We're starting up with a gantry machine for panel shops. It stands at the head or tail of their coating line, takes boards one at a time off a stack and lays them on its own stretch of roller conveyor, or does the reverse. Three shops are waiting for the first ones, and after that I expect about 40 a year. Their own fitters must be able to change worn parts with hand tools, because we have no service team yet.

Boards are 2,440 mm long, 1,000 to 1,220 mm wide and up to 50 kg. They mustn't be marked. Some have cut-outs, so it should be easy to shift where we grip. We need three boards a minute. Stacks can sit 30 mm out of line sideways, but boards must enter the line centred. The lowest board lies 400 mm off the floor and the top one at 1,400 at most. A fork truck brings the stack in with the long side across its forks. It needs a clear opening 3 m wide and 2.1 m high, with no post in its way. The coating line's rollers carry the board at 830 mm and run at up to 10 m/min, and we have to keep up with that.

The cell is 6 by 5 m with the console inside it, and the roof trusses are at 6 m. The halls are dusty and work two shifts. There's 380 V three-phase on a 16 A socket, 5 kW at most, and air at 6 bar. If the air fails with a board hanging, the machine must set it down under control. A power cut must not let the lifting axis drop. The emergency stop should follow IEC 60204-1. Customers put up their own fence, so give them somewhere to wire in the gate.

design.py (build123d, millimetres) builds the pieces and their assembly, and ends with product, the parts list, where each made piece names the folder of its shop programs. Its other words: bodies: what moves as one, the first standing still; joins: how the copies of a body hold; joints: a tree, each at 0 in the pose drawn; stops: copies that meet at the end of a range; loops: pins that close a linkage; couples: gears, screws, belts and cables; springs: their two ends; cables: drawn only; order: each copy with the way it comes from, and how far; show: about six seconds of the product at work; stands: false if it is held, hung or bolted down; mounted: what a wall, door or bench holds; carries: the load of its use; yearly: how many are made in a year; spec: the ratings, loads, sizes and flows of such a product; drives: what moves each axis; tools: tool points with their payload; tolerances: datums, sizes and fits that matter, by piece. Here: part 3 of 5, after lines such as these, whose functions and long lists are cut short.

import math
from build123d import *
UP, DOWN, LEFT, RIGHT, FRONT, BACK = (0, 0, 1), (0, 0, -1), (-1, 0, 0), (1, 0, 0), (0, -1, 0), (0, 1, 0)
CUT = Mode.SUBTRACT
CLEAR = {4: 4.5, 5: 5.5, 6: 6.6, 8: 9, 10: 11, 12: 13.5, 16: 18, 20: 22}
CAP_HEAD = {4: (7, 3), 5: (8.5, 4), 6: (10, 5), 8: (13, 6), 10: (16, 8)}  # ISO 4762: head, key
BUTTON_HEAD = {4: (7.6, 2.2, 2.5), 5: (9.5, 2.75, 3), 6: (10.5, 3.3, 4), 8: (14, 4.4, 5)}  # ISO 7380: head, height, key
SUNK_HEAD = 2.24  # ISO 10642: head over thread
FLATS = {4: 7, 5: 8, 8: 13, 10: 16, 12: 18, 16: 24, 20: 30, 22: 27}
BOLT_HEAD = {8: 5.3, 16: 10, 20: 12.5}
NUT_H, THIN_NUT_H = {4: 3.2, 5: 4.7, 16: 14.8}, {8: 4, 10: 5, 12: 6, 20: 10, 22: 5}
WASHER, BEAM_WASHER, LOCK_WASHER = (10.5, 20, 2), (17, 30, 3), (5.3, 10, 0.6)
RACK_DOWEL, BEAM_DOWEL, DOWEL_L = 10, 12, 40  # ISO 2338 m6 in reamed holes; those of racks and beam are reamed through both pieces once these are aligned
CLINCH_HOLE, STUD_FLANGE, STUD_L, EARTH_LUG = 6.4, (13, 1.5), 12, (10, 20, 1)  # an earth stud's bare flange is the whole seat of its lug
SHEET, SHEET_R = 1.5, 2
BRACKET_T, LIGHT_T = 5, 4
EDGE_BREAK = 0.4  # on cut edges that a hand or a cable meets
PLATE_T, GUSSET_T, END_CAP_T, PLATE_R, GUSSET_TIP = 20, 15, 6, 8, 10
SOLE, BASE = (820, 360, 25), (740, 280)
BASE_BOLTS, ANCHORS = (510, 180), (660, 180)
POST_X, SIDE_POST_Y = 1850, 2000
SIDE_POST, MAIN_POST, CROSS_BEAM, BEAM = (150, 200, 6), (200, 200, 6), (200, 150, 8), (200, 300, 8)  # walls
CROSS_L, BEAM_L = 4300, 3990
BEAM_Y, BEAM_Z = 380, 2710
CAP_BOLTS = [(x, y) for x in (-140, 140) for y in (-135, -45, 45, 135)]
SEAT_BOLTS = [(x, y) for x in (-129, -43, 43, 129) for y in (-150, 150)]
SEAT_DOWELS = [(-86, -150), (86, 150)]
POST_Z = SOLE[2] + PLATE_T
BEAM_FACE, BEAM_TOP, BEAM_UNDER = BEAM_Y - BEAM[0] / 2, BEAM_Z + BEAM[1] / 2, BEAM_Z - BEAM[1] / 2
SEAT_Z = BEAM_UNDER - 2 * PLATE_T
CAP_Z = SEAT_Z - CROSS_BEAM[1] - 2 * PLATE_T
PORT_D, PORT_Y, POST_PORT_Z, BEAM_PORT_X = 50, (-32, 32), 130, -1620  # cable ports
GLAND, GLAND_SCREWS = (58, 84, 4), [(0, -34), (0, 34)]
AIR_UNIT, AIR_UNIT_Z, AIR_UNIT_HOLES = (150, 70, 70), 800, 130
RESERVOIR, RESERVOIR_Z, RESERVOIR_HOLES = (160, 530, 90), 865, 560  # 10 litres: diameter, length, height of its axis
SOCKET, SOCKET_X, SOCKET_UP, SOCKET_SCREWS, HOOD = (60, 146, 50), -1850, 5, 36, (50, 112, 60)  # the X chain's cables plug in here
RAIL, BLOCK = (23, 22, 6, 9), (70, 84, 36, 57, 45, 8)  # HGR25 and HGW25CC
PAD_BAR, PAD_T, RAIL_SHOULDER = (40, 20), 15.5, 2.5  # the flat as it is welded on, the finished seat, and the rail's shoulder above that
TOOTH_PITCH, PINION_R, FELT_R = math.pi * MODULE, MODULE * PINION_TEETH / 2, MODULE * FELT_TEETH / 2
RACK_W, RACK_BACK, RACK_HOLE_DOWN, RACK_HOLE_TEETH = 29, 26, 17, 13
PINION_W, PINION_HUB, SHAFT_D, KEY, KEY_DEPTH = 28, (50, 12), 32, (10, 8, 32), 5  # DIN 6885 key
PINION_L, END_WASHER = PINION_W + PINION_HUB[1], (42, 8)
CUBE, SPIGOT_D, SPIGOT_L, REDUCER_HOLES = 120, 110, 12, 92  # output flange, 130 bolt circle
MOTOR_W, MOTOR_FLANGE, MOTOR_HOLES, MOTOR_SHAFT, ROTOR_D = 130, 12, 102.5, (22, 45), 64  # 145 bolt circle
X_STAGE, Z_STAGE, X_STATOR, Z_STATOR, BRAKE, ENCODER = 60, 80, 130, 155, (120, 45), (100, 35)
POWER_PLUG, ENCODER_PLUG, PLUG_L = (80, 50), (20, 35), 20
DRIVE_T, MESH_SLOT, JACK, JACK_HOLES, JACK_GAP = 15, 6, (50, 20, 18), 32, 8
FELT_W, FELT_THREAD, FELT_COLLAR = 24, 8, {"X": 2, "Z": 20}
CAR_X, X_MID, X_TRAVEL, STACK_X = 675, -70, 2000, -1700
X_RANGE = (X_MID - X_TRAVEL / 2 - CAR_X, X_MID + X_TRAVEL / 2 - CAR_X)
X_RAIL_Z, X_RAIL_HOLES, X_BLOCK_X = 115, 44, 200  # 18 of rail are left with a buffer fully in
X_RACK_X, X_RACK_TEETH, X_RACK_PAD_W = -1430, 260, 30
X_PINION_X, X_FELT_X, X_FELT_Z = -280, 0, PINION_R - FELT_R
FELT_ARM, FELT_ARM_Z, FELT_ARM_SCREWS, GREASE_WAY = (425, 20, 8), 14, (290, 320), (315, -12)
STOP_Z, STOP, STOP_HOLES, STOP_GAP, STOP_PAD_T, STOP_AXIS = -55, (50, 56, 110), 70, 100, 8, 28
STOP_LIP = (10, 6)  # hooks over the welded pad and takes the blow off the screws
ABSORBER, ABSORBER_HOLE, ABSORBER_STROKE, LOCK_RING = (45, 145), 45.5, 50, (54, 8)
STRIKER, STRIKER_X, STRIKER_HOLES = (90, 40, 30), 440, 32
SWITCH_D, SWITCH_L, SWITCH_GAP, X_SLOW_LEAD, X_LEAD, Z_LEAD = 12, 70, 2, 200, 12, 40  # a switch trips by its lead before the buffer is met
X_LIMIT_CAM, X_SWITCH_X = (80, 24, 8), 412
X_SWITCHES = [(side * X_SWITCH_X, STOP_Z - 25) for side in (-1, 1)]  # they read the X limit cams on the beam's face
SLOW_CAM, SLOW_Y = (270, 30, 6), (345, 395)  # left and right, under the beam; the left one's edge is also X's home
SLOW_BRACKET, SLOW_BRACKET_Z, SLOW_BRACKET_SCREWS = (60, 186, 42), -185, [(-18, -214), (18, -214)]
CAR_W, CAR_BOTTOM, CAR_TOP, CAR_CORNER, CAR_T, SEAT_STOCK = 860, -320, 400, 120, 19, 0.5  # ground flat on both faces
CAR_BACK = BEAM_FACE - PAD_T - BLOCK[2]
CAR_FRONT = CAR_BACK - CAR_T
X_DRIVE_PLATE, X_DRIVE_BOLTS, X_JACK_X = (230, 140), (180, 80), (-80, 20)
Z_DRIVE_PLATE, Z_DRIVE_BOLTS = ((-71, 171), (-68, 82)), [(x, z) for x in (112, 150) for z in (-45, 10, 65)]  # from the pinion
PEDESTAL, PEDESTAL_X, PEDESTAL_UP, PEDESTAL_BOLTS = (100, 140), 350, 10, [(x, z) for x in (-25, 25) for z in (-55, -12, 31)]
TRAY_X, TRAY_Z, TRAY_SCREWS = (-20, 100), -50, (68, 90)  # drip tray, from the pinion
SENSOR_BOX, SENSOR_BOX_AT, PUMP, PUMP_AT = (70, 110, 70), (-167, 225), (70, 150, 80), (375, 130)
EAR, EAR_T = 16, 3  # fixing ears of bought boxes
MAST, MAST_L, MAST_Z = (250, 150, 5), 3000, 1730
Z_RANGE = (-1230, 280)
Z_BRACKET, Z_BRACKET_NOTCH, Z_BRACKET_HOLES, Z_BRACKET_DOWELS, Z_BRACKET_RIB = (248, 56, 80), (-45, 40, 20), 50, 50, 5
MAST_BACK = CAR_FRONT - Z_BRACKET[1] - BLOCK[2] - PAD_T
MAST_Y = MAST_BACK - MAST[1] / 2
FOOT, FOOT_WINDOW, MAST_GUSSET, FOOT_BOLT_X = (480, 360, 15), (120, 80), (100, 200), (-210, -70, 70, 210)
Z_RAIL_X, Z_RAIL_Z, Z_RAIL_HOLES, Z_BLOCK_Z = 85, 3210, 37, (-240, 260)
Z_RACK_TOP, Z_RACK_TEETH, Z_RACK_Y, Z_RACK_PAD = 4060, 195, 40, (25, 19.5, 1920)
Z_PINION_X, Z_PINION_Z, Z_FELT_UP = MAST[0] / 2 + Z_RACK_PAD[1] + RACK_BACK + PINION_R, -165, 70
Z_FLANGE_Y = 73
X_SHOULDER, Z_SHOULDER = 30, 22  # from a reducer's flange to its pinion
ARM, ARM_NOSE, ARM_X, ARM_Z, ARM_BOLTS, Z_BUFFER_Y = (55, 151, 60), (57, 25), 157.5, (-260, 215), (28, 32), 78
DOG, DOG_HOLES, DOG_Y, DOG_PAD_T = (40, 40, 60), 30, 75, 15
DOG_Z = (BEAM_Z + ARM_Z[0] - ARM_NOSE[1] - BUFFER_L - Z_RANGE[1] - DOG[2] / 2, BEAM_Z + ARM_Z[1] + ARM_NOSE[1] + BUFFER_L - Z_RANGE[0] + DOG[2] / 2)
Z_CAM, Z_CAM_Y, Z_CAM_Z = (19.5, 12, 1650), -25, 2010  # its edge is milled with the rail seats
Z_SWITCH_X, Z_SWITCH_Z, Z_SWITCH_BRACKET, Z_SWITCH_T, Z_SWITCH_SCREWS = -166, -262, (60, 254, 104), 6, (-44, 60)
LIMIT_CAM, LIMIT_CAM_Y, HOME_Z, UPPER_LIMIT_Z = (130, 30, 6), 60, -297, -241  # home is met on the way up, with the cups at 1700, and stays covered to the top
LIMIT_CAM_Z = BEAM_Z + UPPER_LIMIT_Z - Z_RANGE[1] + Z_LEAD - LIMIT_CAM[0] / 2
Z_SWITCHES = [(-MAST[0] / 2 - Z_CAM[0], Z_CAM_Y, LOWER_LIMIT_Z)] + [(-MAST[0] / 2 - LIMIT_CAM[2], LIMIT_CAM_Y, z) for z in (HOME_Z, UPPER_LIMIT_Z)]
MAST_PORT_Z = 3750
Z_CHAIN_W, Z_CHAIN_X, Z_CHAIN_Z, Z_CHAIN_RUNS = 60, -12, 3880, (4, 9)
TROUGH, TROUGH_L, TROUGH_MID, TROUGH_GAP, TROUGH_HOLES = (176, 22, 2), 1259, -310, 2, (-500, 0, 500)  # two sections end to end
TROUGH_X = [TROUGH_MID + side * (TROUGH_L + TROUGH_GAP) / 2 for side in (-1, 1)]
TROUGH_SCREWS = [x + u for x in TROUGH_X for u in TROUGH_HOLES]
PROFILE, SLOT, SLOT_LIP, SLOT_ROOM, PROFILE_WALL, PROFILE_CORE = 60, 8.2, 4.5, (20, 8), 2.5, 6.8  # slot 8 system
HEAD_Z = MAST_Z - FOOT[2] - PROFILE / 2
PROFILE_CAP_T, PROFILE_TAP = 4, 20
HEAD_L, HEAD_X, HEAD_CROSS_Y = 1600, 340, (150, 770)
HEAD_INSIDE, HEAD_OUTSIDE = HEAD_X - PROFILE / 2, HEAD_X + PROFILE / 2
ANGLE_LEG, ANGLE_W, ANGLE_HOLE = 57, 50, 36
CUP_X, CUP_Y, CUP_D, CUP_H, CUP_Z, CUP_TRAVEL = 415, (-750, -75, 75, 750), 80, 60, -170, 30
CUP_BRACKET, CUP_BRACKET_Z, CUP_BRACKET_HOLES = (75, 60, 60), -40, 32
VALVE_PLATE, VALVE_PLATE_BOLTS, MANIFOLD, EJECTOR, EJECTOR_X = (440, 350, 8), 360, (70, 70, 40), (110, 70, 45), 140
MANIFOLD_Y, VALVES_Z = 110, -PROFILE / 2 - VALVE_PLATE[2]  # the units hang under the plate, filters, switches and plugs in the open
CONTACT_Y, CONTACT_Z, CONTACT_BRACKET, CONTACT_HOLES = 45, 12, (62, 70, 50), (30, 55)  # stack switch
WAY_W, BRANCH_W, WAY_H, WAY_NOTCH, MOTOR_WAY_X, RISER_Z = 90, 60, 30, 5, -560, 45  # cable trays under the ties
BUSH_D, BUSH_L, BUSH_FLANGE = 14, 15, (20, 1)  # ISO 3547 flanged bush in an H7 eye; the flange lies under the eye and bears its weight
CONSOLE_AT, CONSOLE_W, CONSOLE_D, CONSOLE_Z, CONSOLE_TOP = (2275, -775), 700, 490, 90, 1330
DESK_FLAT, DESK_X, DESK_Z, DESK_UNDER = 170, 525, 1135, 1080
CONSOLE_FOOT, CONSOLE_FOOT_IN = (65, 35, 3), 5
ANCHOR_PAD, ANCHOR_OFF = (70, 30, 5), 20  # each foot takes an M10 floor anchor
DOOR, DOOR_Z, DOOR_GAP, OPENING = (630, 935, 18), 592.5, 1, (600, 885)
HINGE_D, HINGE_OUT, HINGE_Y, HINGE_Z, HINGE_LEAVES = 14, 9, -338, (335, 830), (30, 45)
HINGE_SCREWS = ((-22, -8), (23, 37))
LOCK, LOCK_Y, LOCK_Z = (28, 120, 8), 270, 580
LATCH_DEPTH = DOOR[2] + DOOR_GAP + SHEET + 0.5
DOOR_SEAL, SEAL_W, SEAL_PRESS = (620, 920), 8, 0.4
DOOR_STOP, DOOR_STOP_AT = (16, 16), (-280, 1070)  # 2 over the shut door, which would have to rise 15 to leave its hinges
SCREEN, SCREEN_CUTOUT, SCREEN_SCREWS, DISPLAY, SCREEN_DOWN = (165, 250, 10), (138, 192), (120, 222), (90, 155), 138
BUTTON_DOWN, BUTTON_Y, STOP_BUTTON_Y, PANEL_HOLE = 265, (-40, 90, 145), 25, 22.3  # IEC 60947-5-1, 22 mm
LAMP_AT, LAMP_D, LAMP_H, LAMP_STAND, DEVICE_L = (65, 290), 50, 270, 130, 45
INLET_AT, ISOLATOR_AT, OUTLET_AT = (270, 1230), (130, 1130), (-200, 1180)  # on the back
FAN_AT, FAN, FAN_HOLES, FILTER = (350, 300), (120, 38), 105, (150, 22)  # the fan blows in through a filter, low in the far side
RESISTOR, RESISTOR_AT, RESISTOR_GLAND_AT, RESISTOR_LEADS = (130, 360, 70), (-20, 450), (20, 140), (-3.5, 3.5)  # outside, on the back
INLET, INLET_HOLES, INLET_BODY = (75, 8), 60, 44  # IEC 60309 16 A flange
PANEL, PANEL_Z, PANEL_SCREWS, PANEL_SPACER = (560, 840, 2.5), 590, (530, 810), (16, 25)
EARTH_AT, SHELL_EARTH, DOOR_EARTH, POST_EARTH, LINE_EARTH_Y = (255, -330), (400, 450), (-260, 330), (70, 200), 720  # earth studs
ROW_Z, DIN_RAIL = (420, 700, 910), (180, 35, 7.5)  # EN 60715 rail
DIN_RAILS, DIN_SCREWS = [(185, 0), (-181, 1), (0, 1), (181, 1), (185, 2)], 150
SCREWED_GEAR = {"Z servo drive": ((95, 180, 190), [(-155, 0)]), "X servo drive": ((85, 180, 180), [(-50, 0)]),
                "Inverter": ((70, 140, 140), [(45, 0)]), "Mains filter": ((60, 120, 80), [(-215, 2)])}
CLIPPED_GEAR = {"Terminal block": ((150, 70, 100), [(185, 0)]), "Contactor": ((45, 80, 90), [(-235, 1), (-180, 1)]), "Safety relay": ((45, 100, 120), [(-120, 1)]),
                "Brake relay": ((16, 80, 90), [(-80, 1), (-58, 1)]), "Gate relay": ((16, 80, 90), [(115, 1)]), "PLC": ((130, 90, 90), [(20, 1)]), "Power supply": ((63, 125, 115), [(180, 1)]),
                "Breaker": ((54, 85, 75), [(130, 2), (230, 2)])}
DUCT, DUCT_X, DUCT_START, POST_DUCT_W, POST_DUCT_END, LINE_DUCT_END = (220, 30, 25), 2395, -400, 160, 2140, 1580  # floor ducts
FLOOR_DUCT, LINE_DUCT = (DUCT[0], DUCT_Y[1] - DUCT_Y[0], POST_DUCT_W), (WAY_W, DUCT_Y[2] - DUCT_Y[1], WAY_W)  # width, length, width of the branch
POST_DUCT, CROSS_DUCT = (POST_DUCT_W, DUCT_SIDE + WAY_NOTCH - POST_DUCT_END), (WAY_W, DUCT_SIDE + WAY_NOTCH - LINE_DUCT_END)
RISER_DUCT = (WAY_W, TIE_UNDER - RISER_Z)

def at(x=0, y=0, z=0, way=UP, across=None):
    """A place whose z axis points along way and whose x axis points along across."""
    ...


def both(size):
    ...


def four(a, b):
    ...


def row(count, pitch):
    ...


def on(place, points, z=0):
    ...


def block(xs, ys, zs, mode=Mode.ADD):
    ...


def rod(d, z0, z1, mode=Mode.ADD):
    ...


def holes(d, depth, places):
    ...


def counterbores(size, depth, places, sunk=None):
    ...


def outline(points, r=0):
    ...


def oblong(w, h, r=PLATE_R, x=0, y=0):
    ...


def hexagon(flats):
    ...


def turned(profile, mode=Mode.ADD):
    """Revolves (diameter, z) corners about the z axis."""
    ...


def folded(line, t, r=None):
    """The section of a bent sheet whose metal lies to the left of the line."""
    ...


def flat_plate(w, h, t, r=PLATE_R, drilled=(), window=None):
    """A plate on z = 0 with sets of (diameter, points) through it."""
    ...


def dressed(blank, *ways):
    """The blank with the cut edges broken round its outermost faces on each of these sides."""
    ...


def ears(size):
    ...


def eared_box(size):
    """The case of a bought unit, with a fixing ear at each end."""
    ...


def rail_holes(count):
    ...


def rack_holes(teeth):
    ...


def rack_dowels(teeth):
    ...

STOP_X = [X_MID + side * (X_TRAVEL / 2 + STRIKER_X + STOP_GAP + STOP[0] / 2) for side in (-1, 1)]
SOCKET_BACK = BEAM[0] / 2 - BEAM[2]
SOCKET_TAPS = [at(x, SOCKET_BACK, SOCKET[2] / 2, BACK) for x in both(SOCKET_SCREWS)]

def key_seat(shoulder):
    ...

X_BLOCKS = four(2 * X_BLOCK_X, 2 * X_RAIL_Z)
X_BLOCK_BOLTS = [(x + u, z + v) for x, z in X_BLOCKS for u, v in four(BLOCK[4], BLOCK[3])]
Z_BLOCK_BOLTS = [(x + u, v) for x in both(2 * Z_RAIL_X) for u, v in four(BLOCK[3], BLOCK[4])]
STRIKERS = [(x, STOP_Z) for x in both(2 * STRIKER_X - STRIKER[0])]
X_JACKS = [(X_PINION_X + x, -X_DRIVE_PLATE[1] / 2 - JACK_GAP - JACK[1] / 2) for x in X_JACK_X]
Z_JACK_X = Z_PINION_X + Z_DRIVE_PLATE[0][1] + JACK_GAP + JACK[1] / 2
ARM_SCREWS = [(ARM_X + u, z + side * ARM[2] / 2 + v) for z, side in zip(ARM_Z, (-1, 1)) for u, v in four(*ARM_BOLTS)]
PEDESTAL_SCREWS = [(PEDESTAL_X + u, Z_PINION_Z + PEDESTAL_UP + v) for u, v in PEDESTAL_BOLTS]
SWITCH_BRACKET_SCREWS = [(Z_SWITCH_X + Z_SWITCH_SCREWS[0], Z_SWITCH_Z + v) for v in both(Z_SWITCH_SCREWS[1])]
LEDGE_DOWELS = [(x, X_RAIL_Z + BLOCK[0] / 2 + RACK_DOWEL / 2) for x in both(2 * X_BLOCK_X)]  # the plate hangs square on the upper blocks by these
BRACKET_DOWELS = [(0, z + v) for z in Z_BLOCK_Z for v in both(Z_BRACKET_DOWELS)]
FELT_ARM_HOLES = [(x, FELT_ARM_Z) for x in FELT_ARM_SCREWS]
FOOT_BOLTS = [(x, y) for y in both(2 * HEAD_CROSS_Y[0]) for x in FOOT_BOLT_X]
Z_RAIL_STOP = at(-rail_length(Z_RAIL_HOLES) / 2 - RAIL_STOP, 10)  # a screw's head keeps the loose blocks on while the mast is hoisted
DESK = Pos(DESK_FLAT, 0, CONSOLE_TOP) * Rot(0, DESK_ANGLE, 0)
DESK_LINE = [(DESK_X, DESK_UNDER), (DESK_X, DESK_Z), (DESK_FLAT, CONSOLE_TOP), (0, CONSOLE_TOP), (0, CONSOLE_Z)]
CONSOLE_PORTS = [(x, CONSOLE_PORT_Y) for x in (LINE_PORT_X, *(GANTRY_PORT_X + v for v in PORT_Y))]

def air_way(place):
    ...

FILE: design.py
def make_console_hood():
    with BuildPart() as part:
        extrude(Plane.XZ * folded([(CONSOLE_D - 5, DESK_UNDER), *DESK_LINE], SHEET), CONSOLE_W / 2 - SHEET, both=True)
        chamfer(part.edges().filter_by(Axis.Y).group_by(Axis.Z)[0].sort_by(Axis.X)[0], EDGE_BREAK)
        extrude(DESK * oblong(*SCREEN_CUTOUT, 2, SCREEN_DOWN), -SHEET, mode=CUT)
        holes(PANEL_HOLE, SHEET, on(DESK, [(BUTTON_DOWN, y) for y in (*BUTTON_Y, STOP_BUTTON_Y)]))
        holes(PANEL_HOLE, SHEET, [at(*LAMP_AT, CONSOLE_TOP), at(0, *ISOLATOR_AT, LEFT)])
        holes(INLET_BODY + 1, SHEET, [at(0, *INLET_AT, LEFT)])
        holes(CLEAR[5], SHEET, on(at(0, *INLET_AT, LEFT), four(INLET_HOLES, INLET_HOLES)))
        holes(CLEAR[4], SHEET, on(DESK * Pos(SCREEN_DOWN, 0), four(*SCREEN_SCREWS)))
        holes(CLEAR[6], SHEET, on(at(0, 0, PANEL_Z, LEFT), four(*PANEL_SCREWS)))
        holes(CLEAR[5], SHEET, on(at(0, *RESISTOR_AT, LEFT), ears(RESISTOR)))
        holes(20.5, SHEET, [at(0, *RESISTOR_GLAND_AT, LEFT)])
        air_way(at(0, *OUTLET_AT, LEFT))
    return part.part


def make_console_front():
    with BuildPart() as part:
        extrude(Plane.XZ * folded([(SHEET, CONSOLE_Z), (CONSOLE_D, CONSOLE_Z), (CONSOLE_D, DESK_UNDER)], SHEET), CONSOLE_W / 2 - SHEET, both=True)
        extrude(Plane.YZ.offset(CONSOLE_D) * oblong(*OPENING, y=DOOR_Z), -SHEET, mode=CUT)
        holes(CLEAR[4], SHEET, [at(CONSOLE_D, HINGE_Y, z + v, RIGHT) for z in HINGE_Z for v in HINGE_SCREWS[0]])
        holes(PORT_D, SHEET, on(at(z=CONSOLE_Z + SHEET), CONSOLE_PORTS))
        holes(CLEAR[5], SHEET, [at(x + u, y + v, CONSOLE_Z + SHEET) for x, y in CONSOLE_PORTS for u, v in GLAND_SCREWS])
        holes(CLINCH_HOLE, SHEET, [at(CONSOLE_D, *DOOR_STOP_AT, RIGHT)])
    return part.part


def make_console_foot():
    top, toe, t = CONSOLE_FOOT
    with BuildPart() as part:
        extrude(folded([(0, top), (0, 0), (top, 0)], t), CONSOLE_Z)
        for plane in (Plane.XZ, Plane.YZ):
            extrude(plane * outline([(toe, 0), (top, 0), (top, CONSOLE_Z)]), t, both=True, mode=CUT)
    return part.part


def make_anchor_pad():
    return flat_plate(*ANCHOR_PAD, 4, [(CLEAR[10], [(ANCHOR_OFF, 0)])])


def make_door():
    """A shallow pan, open toward z = 0."""
    w, h, depth = DOOR
    relief = SHEET + SHEET_R + 1
    with BuildPart() as part:
        for plane, across, along in ((Plane.XZ, w, h), (Plane.YZ, h, w)):
            extrude(plane * folded([(across / 2, 0), (across / 2, depth), (-across / 2, depth), (-across / 2, 0)], SHEET), along / 2 - relief, both=True)
        holes(PANEL_HOLE, SHEET, [at(LOCK_Y, LOCK_Z - DOOR_Z, depth)])
        holes(CLEAR[4], SHEET, [at(-w / 2, z + v - DOOR_Z, HINGE_OUT - DOOR_GAP - 2, LEFT) for z in HINGE_Z for v in HINGE_SCREWS[1]])
    return part.part


def make_door_seal():
    """A hollow strip, drawn solid and as the shut door squeezes it"""
    w, h = DOOR_SEAL
    bed, height = Plane.XY.offset(DOOR[2] - SHEET), DOOR[2] - SHEET + DOOR_GAP + SEAL_PRESS
    with BuildPart() as part:
        extrude(bed * oblong(w, h, 2 * SEAL_W), -height)
        extrude(bed * oblong(w - 2 * SEAL_W, h - 2 * SEAL_W, SEAL_W), -height, mode=CUT)
    return part.part


def make_door_stop():
    with BuildPart() as part:
        rod(DOOR_STOP[0], 0, DOOR_STOP[1])
        rod(CLEAR[5], 0, DOOR_STOP[1], CUT)
    return part.part


def make_hinge_base():
    with BuildPart() as part:
        rod(HINGE_D, -HINGE_LEAVES[0], 0)
        block((-HINGE_OUT, 0), both(HINGE_D), (-HINGE_LEAVES[0], 0))
        rod(6, 0, 15)
        holes(4, 9, [at(-HINGE_OUT, 0, z, LEFT) for z in HINGE_SCREWS[0]])
    return part.part


HINGE_REACH = -DOOR[0] / 2 - HINGE_Y


def make_hinge_leaf():
    with BuildPart() as part:
        rod(HINGE_D, 0, HINGE_LEAVES[1])
        block(both(HINGE_D), (0, HINGE_REACH), (0, HINGE_LEAVES[1]))
        rod(6.1, 0, 16, CUT)
        holes(4, 9, [at(-2, HINGE_REACH, z, BACK) for z in HINGE_SCREWS[1]])
    return part.part


def make_lock_case():
    with BuildPart() as part:
        extrude(oblong(*LOCK[:2], 6), LOCK[2])
        rod(22, -18, 0)
        rod(10.1, -18, LOCK[2], CUT)
    return part.part


def make_lock_handle():
    with BuildPart() as part:
        extrude(Plane.XY.offset(LOCK[2] + 0.1) * oblong(18, 70, 5, y=-20), 10)
        rod(10, -LATCH_DEPTH, LOCK[2] + 0.1)
        block(both(7), both(7), (-LATCH_DEPTH - 2.8, -LATCH_DEPTH))
        holes(5, 10, [at(z=-LATCH_DEPTH - 2.8, way=DOWN)])
        block(both(2), both(8), (LOCK[2] + 3, LOCK[2] + 11), CUT)  # keyhole
    return part.part


def make_lock_tongue():
    with BuildPart() as part:
        extrude(oblong(52, 20, 6, 16), 3)
        chamfer(part.faces().sort_by(Axis.Z)[0].edges(), 1.5)  # rides up behind the frame
        block(both(7.2), both(7.2), (0, 3), CUT)
    return part.part


def make_touch_screen():
    with BuildPart() as part:
        extrude(oblong(*SCREEN[:2]), SCREEN[2])
        extrude(oblong(SCREEN_CUTOUT[0] - 0.4, SCREEN_CUTOUT[1] - 0.4, 2), -35)
        block(both(DISPLAY[0]), both(DISPLAY[1]), (SCREEN[2] - 1, SCREEN[2]), CUT)
        holes(4, 8, on(at(way=DOWN), four(*SCREEN_SCREWS)))
    return part.part


def make_display():
    with BuildPart() as part:
        block(both(DISPLAY[0]), both(DISPLAY[1]), (0, 1))
    return part.part


def panel_device(head):
    """A device for a 22 mm hole: its head as (diameter, height) corners, and the threaded body behind the panel."""
    with BuildPart() as part:
        turned([(0, -DEVICE_L), (20, -DEVICE_L), (20, -15), (22, -15), (22, 0), *head, (0, head[-1][1])])
    return part.part


def make_push_button():
    return panel_device([(30, 0), (30, 9), (24, 11), (24, 14)])


def make_stop_button():
    return panel_device([(30, 0), (30, 10), (20, 10), (20, 16), (40, 16), (40, 23), (30, 28)])


def make_lamp_stand():
    return panel_device([(72, 0), (72, 8), (22, 16), (22, 55), (40, 62), (40, 95), (22, 102), (22, 120), (LAMP_D, 126), (LAMP_D, LAMP_STAND)])


def make_lamp_lens():
    tier = (LAMP_H - LAMP_STAND) / 2
    with BuildPart() as part:
        turned([(0, 0), (LAMP_D, 0), (LAMP_D, tier - 3), (LAMP_D - 4, tier - 3), (LAMP_D - 4, tier), (LAMP_D, tier), (LAMP_D, 2 * tier - 4), (LAMP_D - 8, 2 * tier), (0, 2 * tier)])
    return part.part


def make_isolator():
    return panel_device([(64, 0), (64, 6), (44, 6), (40, 30)])


def make_mains_inlet():
    w, t = INLET
    with BuildPart() as part:
        extrude(oblong(w, w, 6), t)
        rod(58, 0, 55)
        rod(INLET_BODY, -DEVICE_L, 0)
        holes(CLEAR[5], t, on(at(z=t), four(INLET_HOLES, INLET_HOLES)))
    return part.part


def make_fan():
    w, depth = FAN
    with BuildPart() as part:
        extrude(oblong(w, w), depth)
        rod(w - 6, 0, depth, CUT)
        rod(45, 2, depth)
        with Locations((0, 0, depth - 2)):
            with PolarLocations(w / 4 + 5, 4):
                Box(w / 2 - 12, 6, 4)
        holes(CLEAR[4], depth, on(at(way=DOWN), four(FAN_HOLES, FAN_HOLES)))
    return part.part


def make_air_filter():
    """A louvred grille; the mat inside it is left undrawn"""
    w, depth = FILTER
    with BuildPart() as part:
        extrude(oblong(w, w), depth)
        rod(FAN[0] - 6, 0, depth - EAR_T, CUT)
        with BuildSketch(Plane.XY.offset(depth)):
            with GridLocations(0, 11, 1, 7):
                SlotOverall(84, 7)
        extrude(amount=-EAR_T, mode=CUT)
        counterbores(4, depth, on(at(z=depth), four(FAN_HOLES, FAN_HOLES)), depth - EAR_T)
    return part.part


def make_braking_resistor():
    w, h, d = RESISTOR
    with BuildPart() as part:
        eared_box(RESISTOR)
        for y in row(12, 26):  # the cage's slots
            block(both(w - 30), (y - 4, y + 4), (d - 10, d), CUT)
    return part.part


def make_resistor_gland():
    with BuildPart() as part:
        hex_body(16, 16)
        rod(20, -14, 0)
        holes(5.2, 30, [at(x, 0, 16) for x in RESISTOR_LEADS])
    return part.part


GEAR_SCREWS = [(y + u, ROW_Z[k] - PANEL_Z + v) for size, spots in SCREWED_GEAR.values() for y, k in spots for u, v in ears(size)]
DIN_RAIL_SCREWS = [(y + u, ROW_Z[k] - PANEL_Z) for y, k in DIN_RAILS for u in both(DIN_SCREWS)]


def make_mounting_panel():
    return flat_plate(*PANEL, drilled=[(CLEAR[6], four(*PANEL_SCREWS)), (CLINCH_HOLE, GEAR_SCREWS + DIN_RAIL_SCREWS)])


def make_panel_spacer():
    with BuildPart() as part:
        rod(PANEL_SPACER[0], 0, PANEL_SPACER[1])
        chamfer(part.edges().sort_by(Axis.Z)[-1], 0.5)
        rod(6, 0, PANEL_SPACER[1], CUT)
    return part.part


def make_din_rail():
    length, w, h = DIN_RAIL
    with BuildPart() as part:
        extrude(Plane.YZ * folded([(-w / 2, h - 1), (-13.5, h - 1), (-13.5, 0), (13.5, 0), (13.5, h - 1), (w / 2, h - 1)], 1, 0.8), length / 2, both=True)
        holes(CLEAR[5], 1, [at(x, 0, 1) for x in both(DIN_SCREWS)])
    return part.part


def make_earth_lug():
    with BuildPart() as part:
        extrude(oblong(*EARTH_LUG[:2], 4, y=(EARTH_LUG[1] - EARTH_LUG[0]) / 2), EARTH_LUG[2])
        rod(LOCK_WASHER[0], 0, EARTH_LUG[2], CUT)
    return part.part


def make_earth_stud():
    with BuildPart() as part:
        rod(STUD_FLANGE[0], 0, STUD_FLANGE[1])
        rod(5, 0, STUD_L)
    return part.part


def make_clinch_nut():
    with BuildPart() as part:
        turned([(5, -0.9), (CLINCH_HOLE, -0.9), (CLINCH_HOLE, 0), (8.7, 0), (8.7, 2), (5, 2)])
    return part.part


def make_screwed_gear(name):
    w, h, d = size = SCREWED_GEAR[name][0]
    with BuildPart() as part:
        eared_box(size)
        for z in range(10, d // 2, 8):  # cooling ribs
            block((w / 2 - 6, w / 2), both(h), (z, z + 4), CUT)
        block(both(w / 2), (h / 4, h / 2 - 10), (d - 1, d), CUT)
    return part.part


def make_clipped_gear(name):
    w, h, d = CLIPPED_GEAR[name][0]
    with BuildPart() as part:
        block(both(w), both(h), (-4, d - 12))
        block(both(w), both(45), (d - 12, d))
        block(both(w), both(DIN_RAIL[1]), (-1, 0), CUT)
        block(both(w), both(DIN_RAIL[1] - 1.2), (-4, -1), CUT)  # the clip's barbs
    return part.part


def hat_duct(w, length, branch=0, anchored=True):
    """A hat section from y = 0; its left wall stops short of the far end where a branch of that width leaves."""
    _, h, lip = DUCT
    walled = length - (branch + 2 * lip + 1) * bool(branch)
    with BuildPart() as part:
        extrude(Plane.XZ * folded([(-w / 2 - lip, 0), (-w / 2, 0), (-w / 2, h), (w / 2, h), (w / 2, 0), (w / 2 + lip, 0)], SHEET), length, dir=BACK)
        lengthwise = part.edges().filter_by(Axis.Y).group_by(Axis.X)
        chamfer(lengthwise[0] + lengthwise[-1], EDGE_BREAK)
        if branch:
            block((-w / 2 - lip, WAY_NOTCH - w / 2), (walled, length), (0, h + SHEET), CUT)
        if anchored:
            holes(CLEAR[6], SHEET, on(at(0, walled / 2, SHEET), four(w + lip + 5, walled - 60)))
    return part.part


def make_floor_duct():
    return dressed(hat_duct(*FLOOR_DUCT), FRONT, BACK)


def make_post_duct():
    return dressed(hat_duct(*POST_DUCT), FRONT, BACK)


def make_line_duct():
    return dressed(hat_duct(*LINE_DUCT), FRONT, BACK)


def make_cross_duct():
    return dressed(hat_duct(*CROSS_DUCT), FRONT, BACK)


def make_riser_duct():
    return dressed(hat_duct(*RISER_DUCT, anchored=False), FRONT, BACK)


# ======================================================================== Standard fasteners
def shank(d, length, top=0):
    turned([(0, -length), (d - 1.2, -length), (d, 0.6 - length), (d, top), (0, top)])


def hex_body(d, h):
    flats = FLATS[d]
    extrude(hexagon(flats), h)
    turned([(0, 0), (flats, 0), (1.16 * flats, 0.064 * flats), (1.16 * flats, h - 0.064 * flats), (flats, h), (0, h)], Mode.INTERSECT)


def make_cap_screw(d, length):
    head, key = CAP_HEAD[d]
    with BuildPart() as part:
        turned([(0, 0), (head, 0), (head, 0.9 * d), (0.9 * head, d), (0, d)])
        extrude(Plane.XY.offset(d) * hexagon(key), -0.55 * d, mode=CUT)
        shank(d, length)
    return part.part


def make_button_screw(d, length):
    head, h, key = BUTTON_HEAD[d]
    with BuildPart() as part:
        turned([(0, 0), (head, 0), (head, 0.15 * h), (0.9 * head, 0.4 * h), (0.7 * head, 0.75 * h), (0.48 * head, h), (0, h)])
        extrude(Plane.XY.offset(h) * hexagon(key), -0.6 * h, mode=CUT)
        shank(d, length)
    return part.part


def make_sunk_screw(d, length):
    sunk = (SUNK_HEAD - 1) * d / 2
    with BuildPart() as part:
        turned([(0, -sunk), (d, -sunk), (SUNK_HEAD * d, 0), (0, 0)])
        shank(d, length, -sunk)
        extrude(hexagon(d / 2 + 1), -0.44 * d, mode=CUT)
    return part.part


def make_bolt(d, length):
    with BuildPart() as part:
        hex_body(d, BOLT_HEAD[d])
        shank(d, length)
    return part.part


def make_nut(d, heights=NUT_H):
    with BuildPart() as part:
        hex_body(d, heights[d])
        rod(d, 0, heights[d], CUT)
    return part.part


def make_thin_nut(d):
    return make_nut(d, THIN_NUT_H)


def make_washer(size=WASHER):
    bore, d, t = size
    with BuildPart() as part:
        rod(d, 0, t)
        rod(bore, 0, t, CUT)
    return part.part


def make_lock_washer():
    return make_washer(LOCK_WASHER)


def make_dowel(d, length):
    with BuildPart() as part:
        rod(d, 0, length)
        chamfer(part.edges().filter_by(GeomType.CIRCLE), d / 10)
    return part.part


# ======================================================================== Where each copy stands, what holds it, and when it goes in
PLACES, WHERE, BODIES, JOINS, JOINTS, LOOPS, COUPLES, STOPS, SPRINGS, CABLES, ORDER = {}, {}, {"frame": []}, [], [], [], [], [], [], [], []
FLIP = Rot(180, 0, 0)


def stand(piece, body, places):
    """Sets copies of a piece on a body, and gives their names."""
    names = []
    for place in places:
        PLACES.setdefault(piece, []).append(place)
        names.append(f"{piece}-{len(PLACES[piece])}")
        WHERE[names[-1]] = place
    BODIES.setdefault(body, []).extend(names)
    return names


def point(place, *offset):
    return [round(v, 3) for v in (place * Pos(*offset) if offset else place).position]


def heading(place, way=UP):
    return [round(v, 5) + 0.0 for v in (place * Pos(*way)).position - place.position]


def join(kind, copies, onto):
    """Each copy to its partner, or all to one."""
    JOINS.extend([a, b, kind] for a, b in zip(copies, onto * len(copies)))

def put(copies, way=None, travel=120):
    """Steps for copies that come from one way, or each along its own axis."""
    ways = {}
    for name in copies:
        ways.setdefault(tuple(way or heading(WHERE[name])), []).append(name)
    return [{"put": names, "from": list(w), "travel": travel} for w, names in ways.items()]


def group(name, steps, way=UP, travel=400):
    return [{"group": name, "steps": steps}, *put(["@" + name], way, travel)]


def joint(name, kind, parent, place, way=UP, **more):
    JOINTS.append({"name": name, "type": kind, "on": parent, "moves": more.pop("moves", name), "at": point(place), "axis": heading(place, way), **more})


def behind(place, points, depth):
    return [p * FLIP for p in on(place, points, -depth)]


def dowelled(d, body, places, onto):
    pins = stand(f"Dowel {d}x{DOWEL_L}", body, places)
    join("press", pins, onto)
    return put(pins)


def bushed(piece, body, place, eyes):
    """A lever or link whose bushes are pressed in from below, on the bench."""
    bar, bushes = stand(piece, body, [place * at(z=BUSH_FLANGE[1])]), stand("Pivot bush", body, eyes)
    join("press", bushes, bar)
    return group(body, put(bar) + put(bushes, DOWN), travel=120)


def earthed(body, place, onto):
    """A weld stud with its lug, toothed washer and nut, and where the wire meets the lug."""
    stud, seat = stand("Earth stud", body, [place]), place * at(z=STUD_FLANGE[1] + EARTH_LUG[2])
    join("weld", stud, onto)
    stack = stand("Earth lug", body, [place * at(z=STUD_FLANGE[1])]) + stand("Lock washer", body, [seat]) + stand("Nut M5", body, [seat * at(z=LOCK_WASHER[2])])
    return stud + stack, point(seat, 0, EARTH_LUG[1] - EARTH_LUG[0] / 2 - 2, 1)


def bolted(flanges, points):
    seats = [p for n in flanges for p in on(WHERE[n], points, PLATE_T)]
    return put(stand("Washer M16", "frame", seats)) + put(stand("Bolt M16x40", "frame", [p * at(z=BEAM_WASHER[2]) for p in seats]))


def in_turn(copies):
    return [step for name in copies for step in put([name])]


def glands(names, places):
    return [n for name, place in zip(names, places) for n in stand(f"{name} cable gland", "frame", [place])]


# Cap screws are grade 10.9; every screw on the carriage, the mast, the head and the centring gear is set in thread locker.
# ---- Posts; all frame welds are MAG fillets
def post(name, floor, tube, tube_place, cap, cap_place):
    sole, base = stand("Sole plate", "frame", [floor]), stand("Base plate", "frame", [floor * Pos(0, 0, SOLE[2])])
    column, top = stand(tube, "frame", [tube_place]), stand(cap, "frame", [cap_place])
    width = (MAIN_POST if tube == "Main post" else SIDE_POST)[0]
    ribs = stand("Post gusset", "frame", [floor * Rot(0, 0, a) * Pos(width / 2, 0, POST_Z) for a in (0, 180)])
    join("weld", base + top + ribs, column)
    join("weld", ribs, base)
    bolts = stand("Bolt M20x40", "frame", on(floor, four(*BASE_BOLTS), POST_Z))
    ORDER.extend(put(sole) + group(name, put(base) + put(column) + put(ribs) + put(top)) + put(bolts))
    return sole


anchored = [n for name, y in (("front post", -SIDE_POST_Y), ("rear post", SIDE_POST_Y)) for n in post(name, at(-POST_X, y), "Side post", at(-POST_X, y, POST_Z), "Post cap", at(-POST_X, y, CAP_Z))]
anchored += post("main post", at(POST_X, BEAM_Y, across=BACK), "Main post", at(POST_X, BEAM_Y, POST_Z), "Beam seat", at(POST_X, BEAM_Y, SEAT_Z))
POST_SIDE = at(POST_X + MAIN_POST[0] / 2, BEAM_Y, 0, RIGHT)
entries = glands("XZ", on(POST_SIDE, [(y, POST_PORT_Z) for y in PORT_Y]))
stack, POST_LUG = earthed("frame", POST_SIDE * Pos(*POST_EARTH) * Rot(0, 0, 180), ["Main post-1"])
ORDER += in_turn(stack) + put(entries) + put(stand("Cap screw M5x10", "frame", [p for n in entries for p in on(WHERE[n], GLAND_SCREWS, GLAND[2])]))
ORDER += put(stand("Air unit", "frame", on(POST_SIDE, [(0, AIR_UNIT_Z)])))
ORDER += put(stand("Cap screw M6x10", "frame", on(POST_SIDE, [(y, AIR_UNIT_Z) for y in both(AIR_UNIT_HOLES)], EAR_T)))
RESERVOIR_AT = at(POST_X, BEAM_Y + MAIN_POST[1] / 2, RESERVOIR_Z, BACK)
ORDER += put(stand("Air reservoir", "frame", [RESERVOIR_AT])) + put(stand("Cap screw M6x10", "frame", on(RESERVOIR_AT, [(0, y) for y in both(RESERVOIR_HOLES)], EAR_T)))

# ---- Cross beam
CROSS_Z = SEAT_Z - CROSS_BEAM[1] / 2
cross = stand("Cross beam", "frame", [at(-POST_X, -CROSS_L / 2, CROSS_Z, BACK)])
caps = stand("Cross beam cap", "frame", [at(-POST_X, y, CROSS_Z, way) for y, way in zip(both(CROSS_L), (FRONT, BACK))])
flanges = stand("Cross beam flange", "frame", [at(-POST_X, y, CAP_Z + PLATE_T) for y in both(2 * SIDE_POST_Y)])
seat = stand("Beam seat", "frame", [at(-POST_X, BEAM_Y, SEAT_Z)])
join("weld", caps + flanges + seat, cross)
ORDER += group("cross beam", put(cross) + put(caps + seat) + put(flanges, DOWN))
ORDER += bolted(flanges, CAP_BOLTS)

# ---- Main beam with rails, rack and stops
X_RAILS = [at(X_MID, BEAM_FACE - PAD_T, BEAM_Z + z, FRONT) for z in both(2 * X_RAIL_Z)]
X_RACK = at(X_RACK_X, BEAM_FACE - PAD_T - RACK_W, BEAM_Z + PINION_R, BACK)
beam = stand("Main beam", "frame", [at(0, BEAM_Y, BEAM_Z)])
caps = stand("Beam cap", "frame", [at(x, BEAM_Y, BEAM_Z, way) for x, way in zip(both(BEAM_L), (LEFT, RIGHT))])
flanges = stand("Beam flange", "frame", [at(x, BEAM_Y, SEAT_Z + PLATE_T) for x in both(2 * POST_X)])
pads = stand("X rail pad", "frame", X_RAILS)
rack_pad = stand("X rack pad", "frame", [X_RACK * Pos(0, -RACK_HOLE_DOWN, RACK_W)])
STOP_BLOCKS = [at(x, BEAM_FACE - STOP_PAD_T, BEAM_Z + STOP_Z, FRONT, way) for x, way in zip(STOP_X, (DOWN, UP))]
pads += stand("Stop pad", "frame", [p * at(0, -STOP_LIP[0] / 2, -STOP_PAD_T) for p in STOP_BLOCKS])
pads += stand("X limit cam", "frame", [at(X_MID + side * (X_TRAVEL / 2 + X_SWITCH_X - X_LEAD + X_LIMIT_CAM[0] / 2), BEAM_FACE, BEAM_Z + X_SWITCHES[0][1], FRONT) for side in (-1, 1)])
pads += stand("Slow cam", "frame", [at(X_MID + side * (X_TRAVEL / 2 - X_SLOW_LEAD + SLOW_CAM[0] / 2), y, BEAM_UNDER, DOWN) for side, y in zip((-1, 1), SLOW_Y)])
join("weld", caps + flanges + pads + rack_pad, beam)
bushes = stand("Cable bush", "frame", [p for y in PORT_Y for p in (at(POST_X, BEAM_Y + y, BEAM_UNDER, DOWN), at(BEAM_PORT_X, BEAM_Y + y, BEAM_TOP))])
join("press", bushes, beam)  # the bushes hold by barbs, which are left plain
steps = put(beam) + put(rack_pad, FRONT) + put(caps + pads) + put(flanges, DOWN) + put(bushes) + put(stand("X rail", "frame", X_RAILS))
steps += put(stand("Cap screw M6x25", "frame", [p for rail in X_RAILS for p in on(rail, rail_holes(X_RAIL_HOLES), RAIL[1] - RAIL[3])]))
steps += put(stand("X rack", "frame", [X_RACK]), FRONT)
steps += put(stand("Cap screw M8x30", "frame", behind(X_RACK, [(x, -RACK_HOLE_DOWN) for x in rack_holes(X_RACK_TEETH)], -9)))
steps += dowelled(RACK_DOWEL, "frame", behind(X_RACK, [(x, -RACK_HOLE_DOWN) for x in rack_dowels(X_RACK_TEETH)], -DOWEL_L - 2), rack_pad)
SOCKET_AT = at(SOCKET_X, BEAM_Y, BEAM_UNDER + BEAM[2] + SOCKET_UP)
connector = stand("Chain socket", "frame", [SOCKET_AT]) + stand("Chain plug", "frame", [SOCKET_AT * at(z=SOCKET[2])])
steps += [{"put": connector, "path": [[0, SOCKET[1] / 2 - SOCKET_BACK, 70], [-250, 0, 0]]}] + put(stand("Cap screw M5x16", "frame", [SOCKET_AT * p * at(z=BEAM[2]) for p in SOCKET_TAPS]))
HAND_HOLES = [WHERE[n] * at(z=END_CAP_T) for n in caps]
ORDER += group("main beam", steps) + bolted(flanges, SEAT_BOLTS)
ORDER += dowelled(BEAM_DOWEL, "frame", [WHERE[n] * Pos(*spot, -PLATE_T) for spot in SEAT_DOWELS for n in flanges], flanges)

FACE = at(CAR_X, CAR_FRONT, BEAM_Z, FRONT)
blocks = stand("Ball block", "carriage", on(FACE, X_BLOCKS, -CAR_T - BLOCK[2]))
ORDER += put(blocks[:2], RIGHT, 900) + put(blocks[2:], RIGHT, 450)
stems = [p * at(0, STOP[0] / 2, STOP_AXIS, BACK) for p in STOP_BLOCKS]
ORDER += put(stand("Stop block", "frame", STOP_BLOCKS))
ORDER += put(stand("Cap screw M10x60", "frame", [p * Pos(x, 0, STOP[1] - 11) for p in STOP_BLOCKS for x in both(STOP_HOLES)]))
x_buffers = stand("X buffer", "frame", stems)
for name, nut in zip(x_buffers, stand("Lock ring", "frame", stems)):
    way = heading(WHERE[name])
    ORDER += group(name.lower(), put([name]) + put([nut], [-v for v in way], ABSORBER[1]), way, ABSORBER[1])
ORDER += put(stand("Lock ring", "frame", [p * at(z=-STOP[0], way=DOWN) for p in stems]))
TROUGH_AT = at(0, BEAM_Y, BEAM_TOP)
ORDER += put(stand("Chain trough", "frame", on(TROUGH_AT, [(x, 0) for x in TROUGH_X]))) + put(stand("Button screw M6x12", "frame", on(TROUGH_AT, [(x, 0) for x in TROUGH_SCREWS], TROUGH[2])))


# ---- The two servo axes
def meshed(rack, along, radius, z):
    """A wheel on a rack's pitch line, turned so that its teeth lie in the gaps."""
    return rack * Pos(along, radius, z) * Rot(0, 0, -90 - math.degrees(along / radius))


def felt_pinion(axis, rack, along, z):
    place, name = meshed(rack, along, FELT_R, z), f"{axis} felt"
    axle = stand("Felt axle" if axis == "X" else "Long felt axle", "carriage", [place])
    felt = stand("Felt pinion", name, [place * Pos(0, 0, FELT_COLLAR[axis])])
    joint(name, "hinge", "carriage", place * Pos(0, 0, FELT_COLLAR[axis] + FELT_W / 2))
    COUPLES.append({"follows": name, "drive": axis, "ratio": -math.degrees(1 / FELT_R), "between": felt + [f"{axis} rack-1"]})
    return put(axle + felt)


def servo_drive(axis, flange, shaft, shoulder, stage, stator, ratio):
    """Drive plate, reducer, pinion and motor, built up on the bench."""
    wheel, rotor = f"{axis} pinion", f"{axis} rotor"
    motor = flange * at(0, CUBE / 2 + stage, -CUBE / 2, BACK)
    plate, case = stand(f"{axis} drive plate", "carriage", [flange]), stand(f"{axis} reducer", "carriage", [flange])
    output, sun = stand(f"{axis} reducer output", wheel, [shaft]), stand(f"{axis} reducer input", rotor, [motor])
    pinion, end = stand("Pinion", wheel, [shaft * Pos(0, 0, shoulder)]), shaft * Pos(0, 0, shoulder + PINION_L)
    servo = stand(f"{axis} rotor", rotor, [motor]) + stand(f"{axis} motor", "carriage", [motor])
    servo += stand(f"{axis} brake", "carriage", [motor * Pos(0, 0, stator)])
    tail = motor * Pos(0, 0, stator + BRAKE[1])
    servo += stand(f"{axis} encoder", "carriage", [tail])
    joint(wheel, "hinge", "carriage", shaft)
    joint(rotor, "hinge", "carriage", motor)
    COUPLES.append({"follows": wheel, "drive": axis, "ratio": -math.degrees(1 / PINION_R), "between": pinion + [f"{axis} rack-1"]})
    COUPLES.append({"follows": rotor, "drive": wheel, "ratio": ratio, "between": sun + output, "unit": True})
    steps = put(case + output + sun, UP) + put(plate) + put(stand("Sunk screw M10x30", "carriage", on(flange, four(REDUCER_HOLES, REDUCER_HOLES), DRIVE_T)))
    steps += put(stand("Key", wheel, [shaft * key_seat(shoulder)]), travel=10) + put(pinion) + put(stand("End washer", wheel, [end]))
    steps += put(stand("Sunk screw M8x25", wheel, [end * Pos(0, 0, END_WASHER[1])])) + put(servo)
    steps += put(stand("Cap screw M8x25", "carriage", on(motor, four(MOTOR_HOLES, MOTOR_HOLES), MOTOR_FLANGE)))
    return group(f"{axis} drive", steps, FRONT), point(motor, *POWER_PLUG, stator), point(tail, *ENCODER_PLUG, ENCODER[1] + PLUG_L)


def clamped_plate(places, jacks):
    """Screws through a drive plate's slots, and the jack screws that set its mesh."""
    steps = put(stand("Washer M10", "carriage", places)) + put(stand("Cap screw M10x35", "carriage", [p * Pos(0, 0, WASHER[2]) for p in places]))
    for place in jacks:
        body, side = stand("Jack block", "carriage", [place]), place * at(0, -JACK[1] / 2, JACK[2] / 2, FRONT)
        screw = put(stand("Thin nut M8", "carriage", [side])) + put(stand("Bolt M8x40", "carriage", [side * Pos(0, 0, 40 - JACK[1] - JACK_GAP)]))
        steps += group(body[0].lower(), put(body) + screw, FRONT) + put(stand("Cap screw M6x30", "carriage", [place * Pos(x, 0, JACK[2]) for x in both(JACK_HOLES)]))
    return steps


def boxed(piece, body, place, size):
    return put(stand(piece, body, [place])) + put(stand("Cap screw M5x10", body, on(place, ears(size), EAR_T)))


def switch(body, tip, nuts):
    """A proximity switch whose sensing face lies at tip, and its nuts."""
    return put(stand("Proximity switch", body, [tip]), travel=75) + put(stand("Switch nut", body, nuts), travel=70)


strikers = stand("X striker", "carriage", behind(FACE, STRIKERS, CAR_T))
steps = put(stand("Carriage plate", "carriage", [FACE * Pos(0, 0, -CAR_T)])) + put(strikers)
steps += put(stand("Cap screw M8x45", "carriage", [WHERE[n] * Pos(x, 0, STRIKER[1] - 9) for n in strikers for x in both(STRIKER_HOLES)]))
arms = [at(CAR_X + ARM_X, CAR_FRONT, BEAM_Z + z, way, FRONT) for z, way in zip(ARM_Z, (DOWN, UP))]
steps += put(stand("Drive pedestal", "carriage", on(FACE, [(PEDESTAL_X, Z_PINION_Z + PEDESTAL_UP)])) + stand("Buffer arm", "carriage", arms), FRONT)
steps += put(stand("Cap screw M10x40", "carriage", behind(FACE, PEDESTAL_SCREWS + ARM_SCREWS, CAR_T)))
z_buffers = stand("Z buffer", "carriage", [p * Pos(CAR_FRONT - Z_BUFFER_Y, 0, ARM_NOSE[1]) for p in arms])
steps += put(z_buffers) + dowelled(RACK_DOWEL, "carriage", behind(FACE, LEDGE_DOWELS + STRIKERS, 0) + on(FACE, BRACKET_DOWELS, -CAR_T), ["Carriage plate-1"])
steps += put(stand("Z block bracket", "carriage", on(FACE, [(0, z) for z in Z_BLOCK_Z])))
steps += put(stand("Cap screw M10x40", "carriage", on(FACE, [(x, z) for x in both(Z_BRACKET_HOLES) for z in Z_BLOCK_Z], Z_BRACKET[1] - Z_BRACKET_NOTCH[2] - 11)))
ORDER += group("carriage", steps, FRONT) + put(stand("Cap screw M8x30", "carriage", on(FACE, X_BLOCK_BOLTS)))
steps = put(stand("Felt arm", "carriage", [FACE * Pos(0, 0, -CAR_T - FELT_ARM[2])])) + felt_pinion("X", X_RACK, CAR_X + X_FELT_X - X_RACK_X, RACK_W - BLOCK[2] + FELT_ARM[2])
ORDER += group("felt arm", steps, RIGHT, 480) + put(stand("Cap screw M6x25", "carriage", on(FACE, FELT_ARM_HOLES)))

X_FLANGE = at(CAR_X + X_PINION_X, CAR_FRONT - DRIVE_T, BEAM_Z, BACK, LEFT)
X_SHAFT = meshed(X_RACK, CAR_X + X_PINION_X - X_RACK_X, PINION_R, -X_SHOULDER - PINION_HUB[1])
steps, X_POWER, X_FEEDBACK = servo_drive("X", X_FLANGE, X_SHAFT, X_SHOULDER, X_STAGE, X_STATOR, 7)
ORDER += steps + clamped_plate(on(FACE * Pos(X_PINION_X, 0), four(*X_DRIVE_BOLTS), DRIVE_T), on(FACE, X_JACKS))

Z_RACK = at(CAR_X + Z_PINION_X - PINION_R, Z_RACK_Y, Z_RACK_TOP, FRONT, DOWN)
Z_FLANGE, Z_ALONG = at(CAR_X + Z_PINION_X, Z_FLANGE_Y, BEAM_Z + Z_PINION_Z, FRONT), Z_RACK_TOP - BEAM_Z - Z_PINION_Z
steps, Z_POWER, Z_FEEDBACK = servo_drive("Z", Z_FLANGE, meshed(Z_RACK, Z_ALONG, PINION_R, Z_RACK_Y - Z_FLANGE_Y), Z_SHOULDER, Z_STAGE, Z_STATOR, 15)
ORDER += steps + clamped_plate(on(Z_FLANGE, Z_DRIVE_BOLTS, DRIVE_T), [Z_FLANGE * Pos(Z_JACK_X - Z_PINION_X, 0) * Rot(0, 0, 90)])
ORDER += felt_pinion("Z", Z_RACK, Z_ALONG - Z_FELT_UP, Z_RACK_Y - Z_FLANGE_Y + DRIVE_T)
ORDER += put(stand("Drip tray", "carriage", [at(*point(Z_FLANGE, 0, TRAY_Z, DRIVE_T))]), FRONT)
ORDER += put(stand("Cap screw M5x10", "carriage", on(Z_FLANGE, [(x, TRAY_Z) for x in TRAY_SCREWS], DRIVE_T + SHEET)))

CAR = at(CAR_X, 0, BEAM_Z)
X_SWITCH_Y = BEAM_FACE - X_LIMIT_CAM[2] - SWITCH_GAP
ORDER += boxed("Sensor box", "carriage", FACE * Pos(*SENSOR_BOX_AT), SENSOR_BOX) + boxed("Grease pump", "carriage", FACE * Pos(*PUMP_AT), PUMP)
ORDER += put(stand("Switch bracket", "carriage", [CAR * Pos(Z_SWITCH_X, CAR_FRONT, Z_SWITCH_Z)]), FRONT)
ORDER += put(stand("Cap screw M6x16", "carriage", on(FACE, SWITCH_BRACKET_SCREWS, Z_SWITCH_T)))
for x, z in X_SWITCHES:
    ORDER += switch("carriage", CAR * at(x, X_SWITCH_Y, z, FRONT), on(FACE, [(x, z)]))
ORDER += put(stand("Slow bracket", "carriage", [CAR * Pos(0, CAR_BACK, SLOW_BRACKET_Z)]), BACK) + put(stand("Cap screw M6x16", "carriage", behind(FACE, SLOW_BRACKET_SCREWS, CAR_T + LIGHT_T)))
SLOW_TIP = -BEAM[1] / 2 - SLOW_CAM[2] - SWITCH_GAP
for y in SLOW_Y:
    nuts = stand("Switch nut", "carriage", [CAR * at(0, y, SLOW_BRACKET_Z), CAR * at(0, y, SLOW_BRACKET_Z - LIGHT_T, DOWN)])
    ORDER += put(nuts, RIGHT) + put(stand("Proximity switch", "carriage", [CAR * at(0, y, SLOW_TIP, DOWN)]))
for x, y, z in Z_SWITCHES:
    ORDER += switch("carriage", CAR * at(x - SWITCH_GAP, y, z, LEFT), [CAR * at(Z_SWITCH_X, y, z, RIGHT), CAR * at(Z_SWITCH_X - Z_SWITCH_T, y, z, LEFT)])

# ---- Mast
MAST_AT = at(CAR_X, MAST_Y, MAST_Z)
Z_RAILS = [at(CAR_X + x, MAST_BACK + PAD_T, Z_RAIL_Z, BACK, UP) for x in both(2 * Z_RAIL_X)]
DOGS = [at(CAR_X + MAST[0] / 2, DOG_Y, z, RIGHT, UP) for z in DOG_Z]
mast, foot = stand("Mast", "mast", [MAST_AT]), stand("Mast foot", "mast", [MAST_AT * Pos(0, 0, -FOOT[2])])
ribs = stand("Mast gusset", "mast", [MAST_AT * Rot(0, 0, 90 * k) * Pos(MAST[k % 2] / 2, 0) for k in range(4)])
pads = stand("Mast cap", "mast", [MAST_AT * Pos(0, 0, MAST_L)]) + stand("Z rail pad", "mast", Z_RAILS) + stand("Dog pad", "mast", DOGS)
rack_pad, ledge = (stand(n, "mast", [Z_RACK * Pos(0, -RACK_BACK)]) for n in ("Z rack pad", "Z rack ledge"))
cams = stand("Z cam", "mast", [at(CAR_X - MAST[0] / 2 - Z_CAM[0] / 2, Z_CAM_Y, Z_CAM_Z)])
cams += stand("Limit cam", "mast", [at(CAR_X - MAST[0] / 2, LIMIT_CAM_Y, LIMIT_CAM_Z, LEFT, UP)])
bushes = stand("Cable bush", "mast", [at(CAR_X + Z_CHAIN_X, MAST_BACK, MAST_PORT_Z, BACK)])
join("weld", foot + ribs + pads + ledge + rack_pad + cams, mast)
join("weld", ribs, foot)
join("press", bushes, mast)
steps = put(foot) + put(mast) + put(ribs) + put(pads) + put(ledge, RIGHT) + put(rack_pad, RIGHT) + put(cams, LEFT) + put(bushes) + put(stand("Z rail", "mast", Z_RAILS))
steps += put(stand("Cap screw M6x25", "mast", [p for rail in Z_RAILS for p in on(rail, rail_holes(Z_RAIL_HOLES), RAIL[1] - RAIL[3])]))
steps += put(stand("Cap screw M8x12", "mast", [rail * Z_RAIL_STOP for rail in Z_RAILS])) + put(stand("Z rack", "mast", [Z_RACK]))
steps += put(stand("Cap screw M8x30", "mast", on(Z_RACK, [(x, -RACK_HOLE_DOWN) for x in rack_holes(Z_RACK_TEETH)], RACK_W - 9)))
steps += dowelled(RACK_DOWEL, "mast", on(Z_RACK, [(x, -RACK_HOLE_DOWN) for x in rack_dowels(Z_RACK_TEETH)], RACK_W - DOWEL_L - 2), ledge)
dogs = stand("Stop dog", "mast", [p * Pos(0, 0, DOG_PAD_T) for p in DOGS])
steps += put(dogs) + put(stand("Cap screw M10x40", "mast", [p * Pos(x, 0, DOG_PAD_T + DOG[0] - 11) for p in DOGS for x in both(DOG_HOLES)]))
for z in Z_BLOCK_Z:
    steps += put(stand("Ball block", "carriage", [p * Pos(BEAM_Z + z - Z_RAIL_Z, 0) for p in Z_RAILS]), UP, 2400)
ORDER += group("mast", steps, FRONT) + put(stand("Cap screw M8x90", "carriage", behind(FACE, [(x, z + v) for z in Z_BLOCK_Z for x, v in Z_BLOCK_BOLTS], CAR_T)))

# The mast has its whole stroke over the stack bay; over the conveyor the controller ends it at the rollers. Nothing locks it until X has moved
JOINTS[:0] = [{"name": "X", "type": "slide", "on": "frame", "moves": "carriage", "at": [CAR_X, BEAM_FACE - PAD_T - RAIL[1] / 2, BEAM_Z], "axis": RIGHT, "range": X_RANGE},
              {"name": "Z", "type": "slide", "on": "carriage", "moves": "mast", "at": [CAR_X, MAST_Y, BEAM_Z], "axis": UP, "range": Z_RANGE, "after": {"X": STACK_X}}]
STOPS += [{"joint": "X", "at": v, "between": pair} for v, *pair in zip(X_RANGE, strikers, x_buffers)]
STOPS += [{"joint": "Z", "at": v, "between": pair} for v, *pair in zip(Z_RANGE[::-1], dogs, z_buffers)]

# ---- Suction head
HEAD = at(CAR_X, MAST_Y, HEAD_Z)
HEAD_SIDES = [HEAD, HEAD * Rot(0, 0, 180)]
CONTACT = HEAD_SIDES[1] * Pos(HEAD_OUTSIDE, CUP_Y[0] + CONTACT_Y)
VALVES = HEAD * Pos(0, 0, -PROFILE / 2)
cross_y = [side * y for y in HEAD_CROSS_Y for side in (-1, 1)]
corners = [side * Rot(a, 0, 0) * p for side in HEAD_SIDES for a in (0, 180)
           for p in (at(HEAD_INSIDE, HEAD_CROSS_Y[0] + PROFILE / 2, across=BACK), at(HEAD_INSIDE, HEAD_CROSS_Y[1] - PROFILE / 2, across=LEFT))]
corner_seats = [p * q for p in corners for q in (at(ANGLE_HOLE, way=BACK), at(0, ANGLE_HOLE, way=RIGHT))]
cup_seats = [side * at(HEAD_OUTSIDE, y + v, 0, RIGHT) for side in HEAD_SIDES for y in CUP_Y for v in both(CUP_BRACKET_HOLES)]
valve_seats, light_seats = behind(VALVES, four(VALVE_PLATE_BOLTS, 2 * HEAD_CROSS_Y[0]), 0), [CONTACT * at(0, y, 0, RIGHT) for y in CONTACT_HOLES]
foot_seats = on(HEAD, FOOT_BOLTS, PROFILE / 2)
nuts = stand("Slot nut", "mast", corner_seats + cup_seats + valve_seats + light_seats + foot_seats)
in_cross = [n for n in nuts if heading(WHERE[n], RIGHT)[0]]
steps = put(stand("Cross profile", "mast", [HEAD * at(0, y, 0, RIGHT) for y in cross_y])) + put(in_cross, RIGHT, 2 * HEAD_X)
profiles = stand("Long profile", "mast", [side * at(HEAD_X, way=BACK) for side in HEAD_SIDES])
steps += put(profiles[:1], RIGHT) + put(profiles[1:], LEFT) + put([n for n in nuts if n not in in_cross], FRONT, HEAD_L + 20)
caps = stand("Profile cap", "mast", [side * at(HEAD_X, y, 0, way) for y, way in zip(both(HEAD_L), (FRONT, BACK)) for side in HEAD_SIDES])
steps += put(caps) + put(stand("Button screw M8x16", "mast", [WHERE[n] * at(z=PROFILE_CAP_T) for n in caps])) + put(stand("Corner bracket", "mast", corners), UP)
steps += put(stand("Cup bracket", "mast", [side * Pos(HEAD_OUTSIDE, y) for side in HEAD_SIDES for y in CUP_Y]) + stand("Contact bracket", "mast", [CONTACT]))
steps += put(stand("Valve plate", "mast", [VALVES * Pos(0, 0, -VALVE_PLATE[2])]), DOWN) + put(stand("Cap screw M8x20", "mast", [p * Pos(0, 0, VALVE_PLATE[2]) for p in valve_seats]))
steps += put(stand("Cap screw M8x16", "mast", [p * Pos(0, 0, BRACKET_T) for p in corner_seats + cup_seats] + [p * Pos(0, 0, LIGHT_T) for p in light_seats]))
bushes = stand("Cable bush", "mast", [VALVES * Pos(Z_CHAIN_X, 0)])
join("press", bushes, ["Valve plate-1"])
steps += put(bushes) + boxed("Manifold", "mast", HEAD * at(0, MANIFOLD_Y, VALVES_Z, DOWN), MANIFOLD)
for side in HEAD_SIDES:
    steps += boxed("Ejector", "mast", side * at(EJECTOR_X, 0, VALVES_Z, DOWN), EJECTOR)
CUPS = [(f"cup {k + 1}", side, y) for k, (side, y) in enumerate((side, y) for side in HEAD_SIDES for y in CUP_Y)]
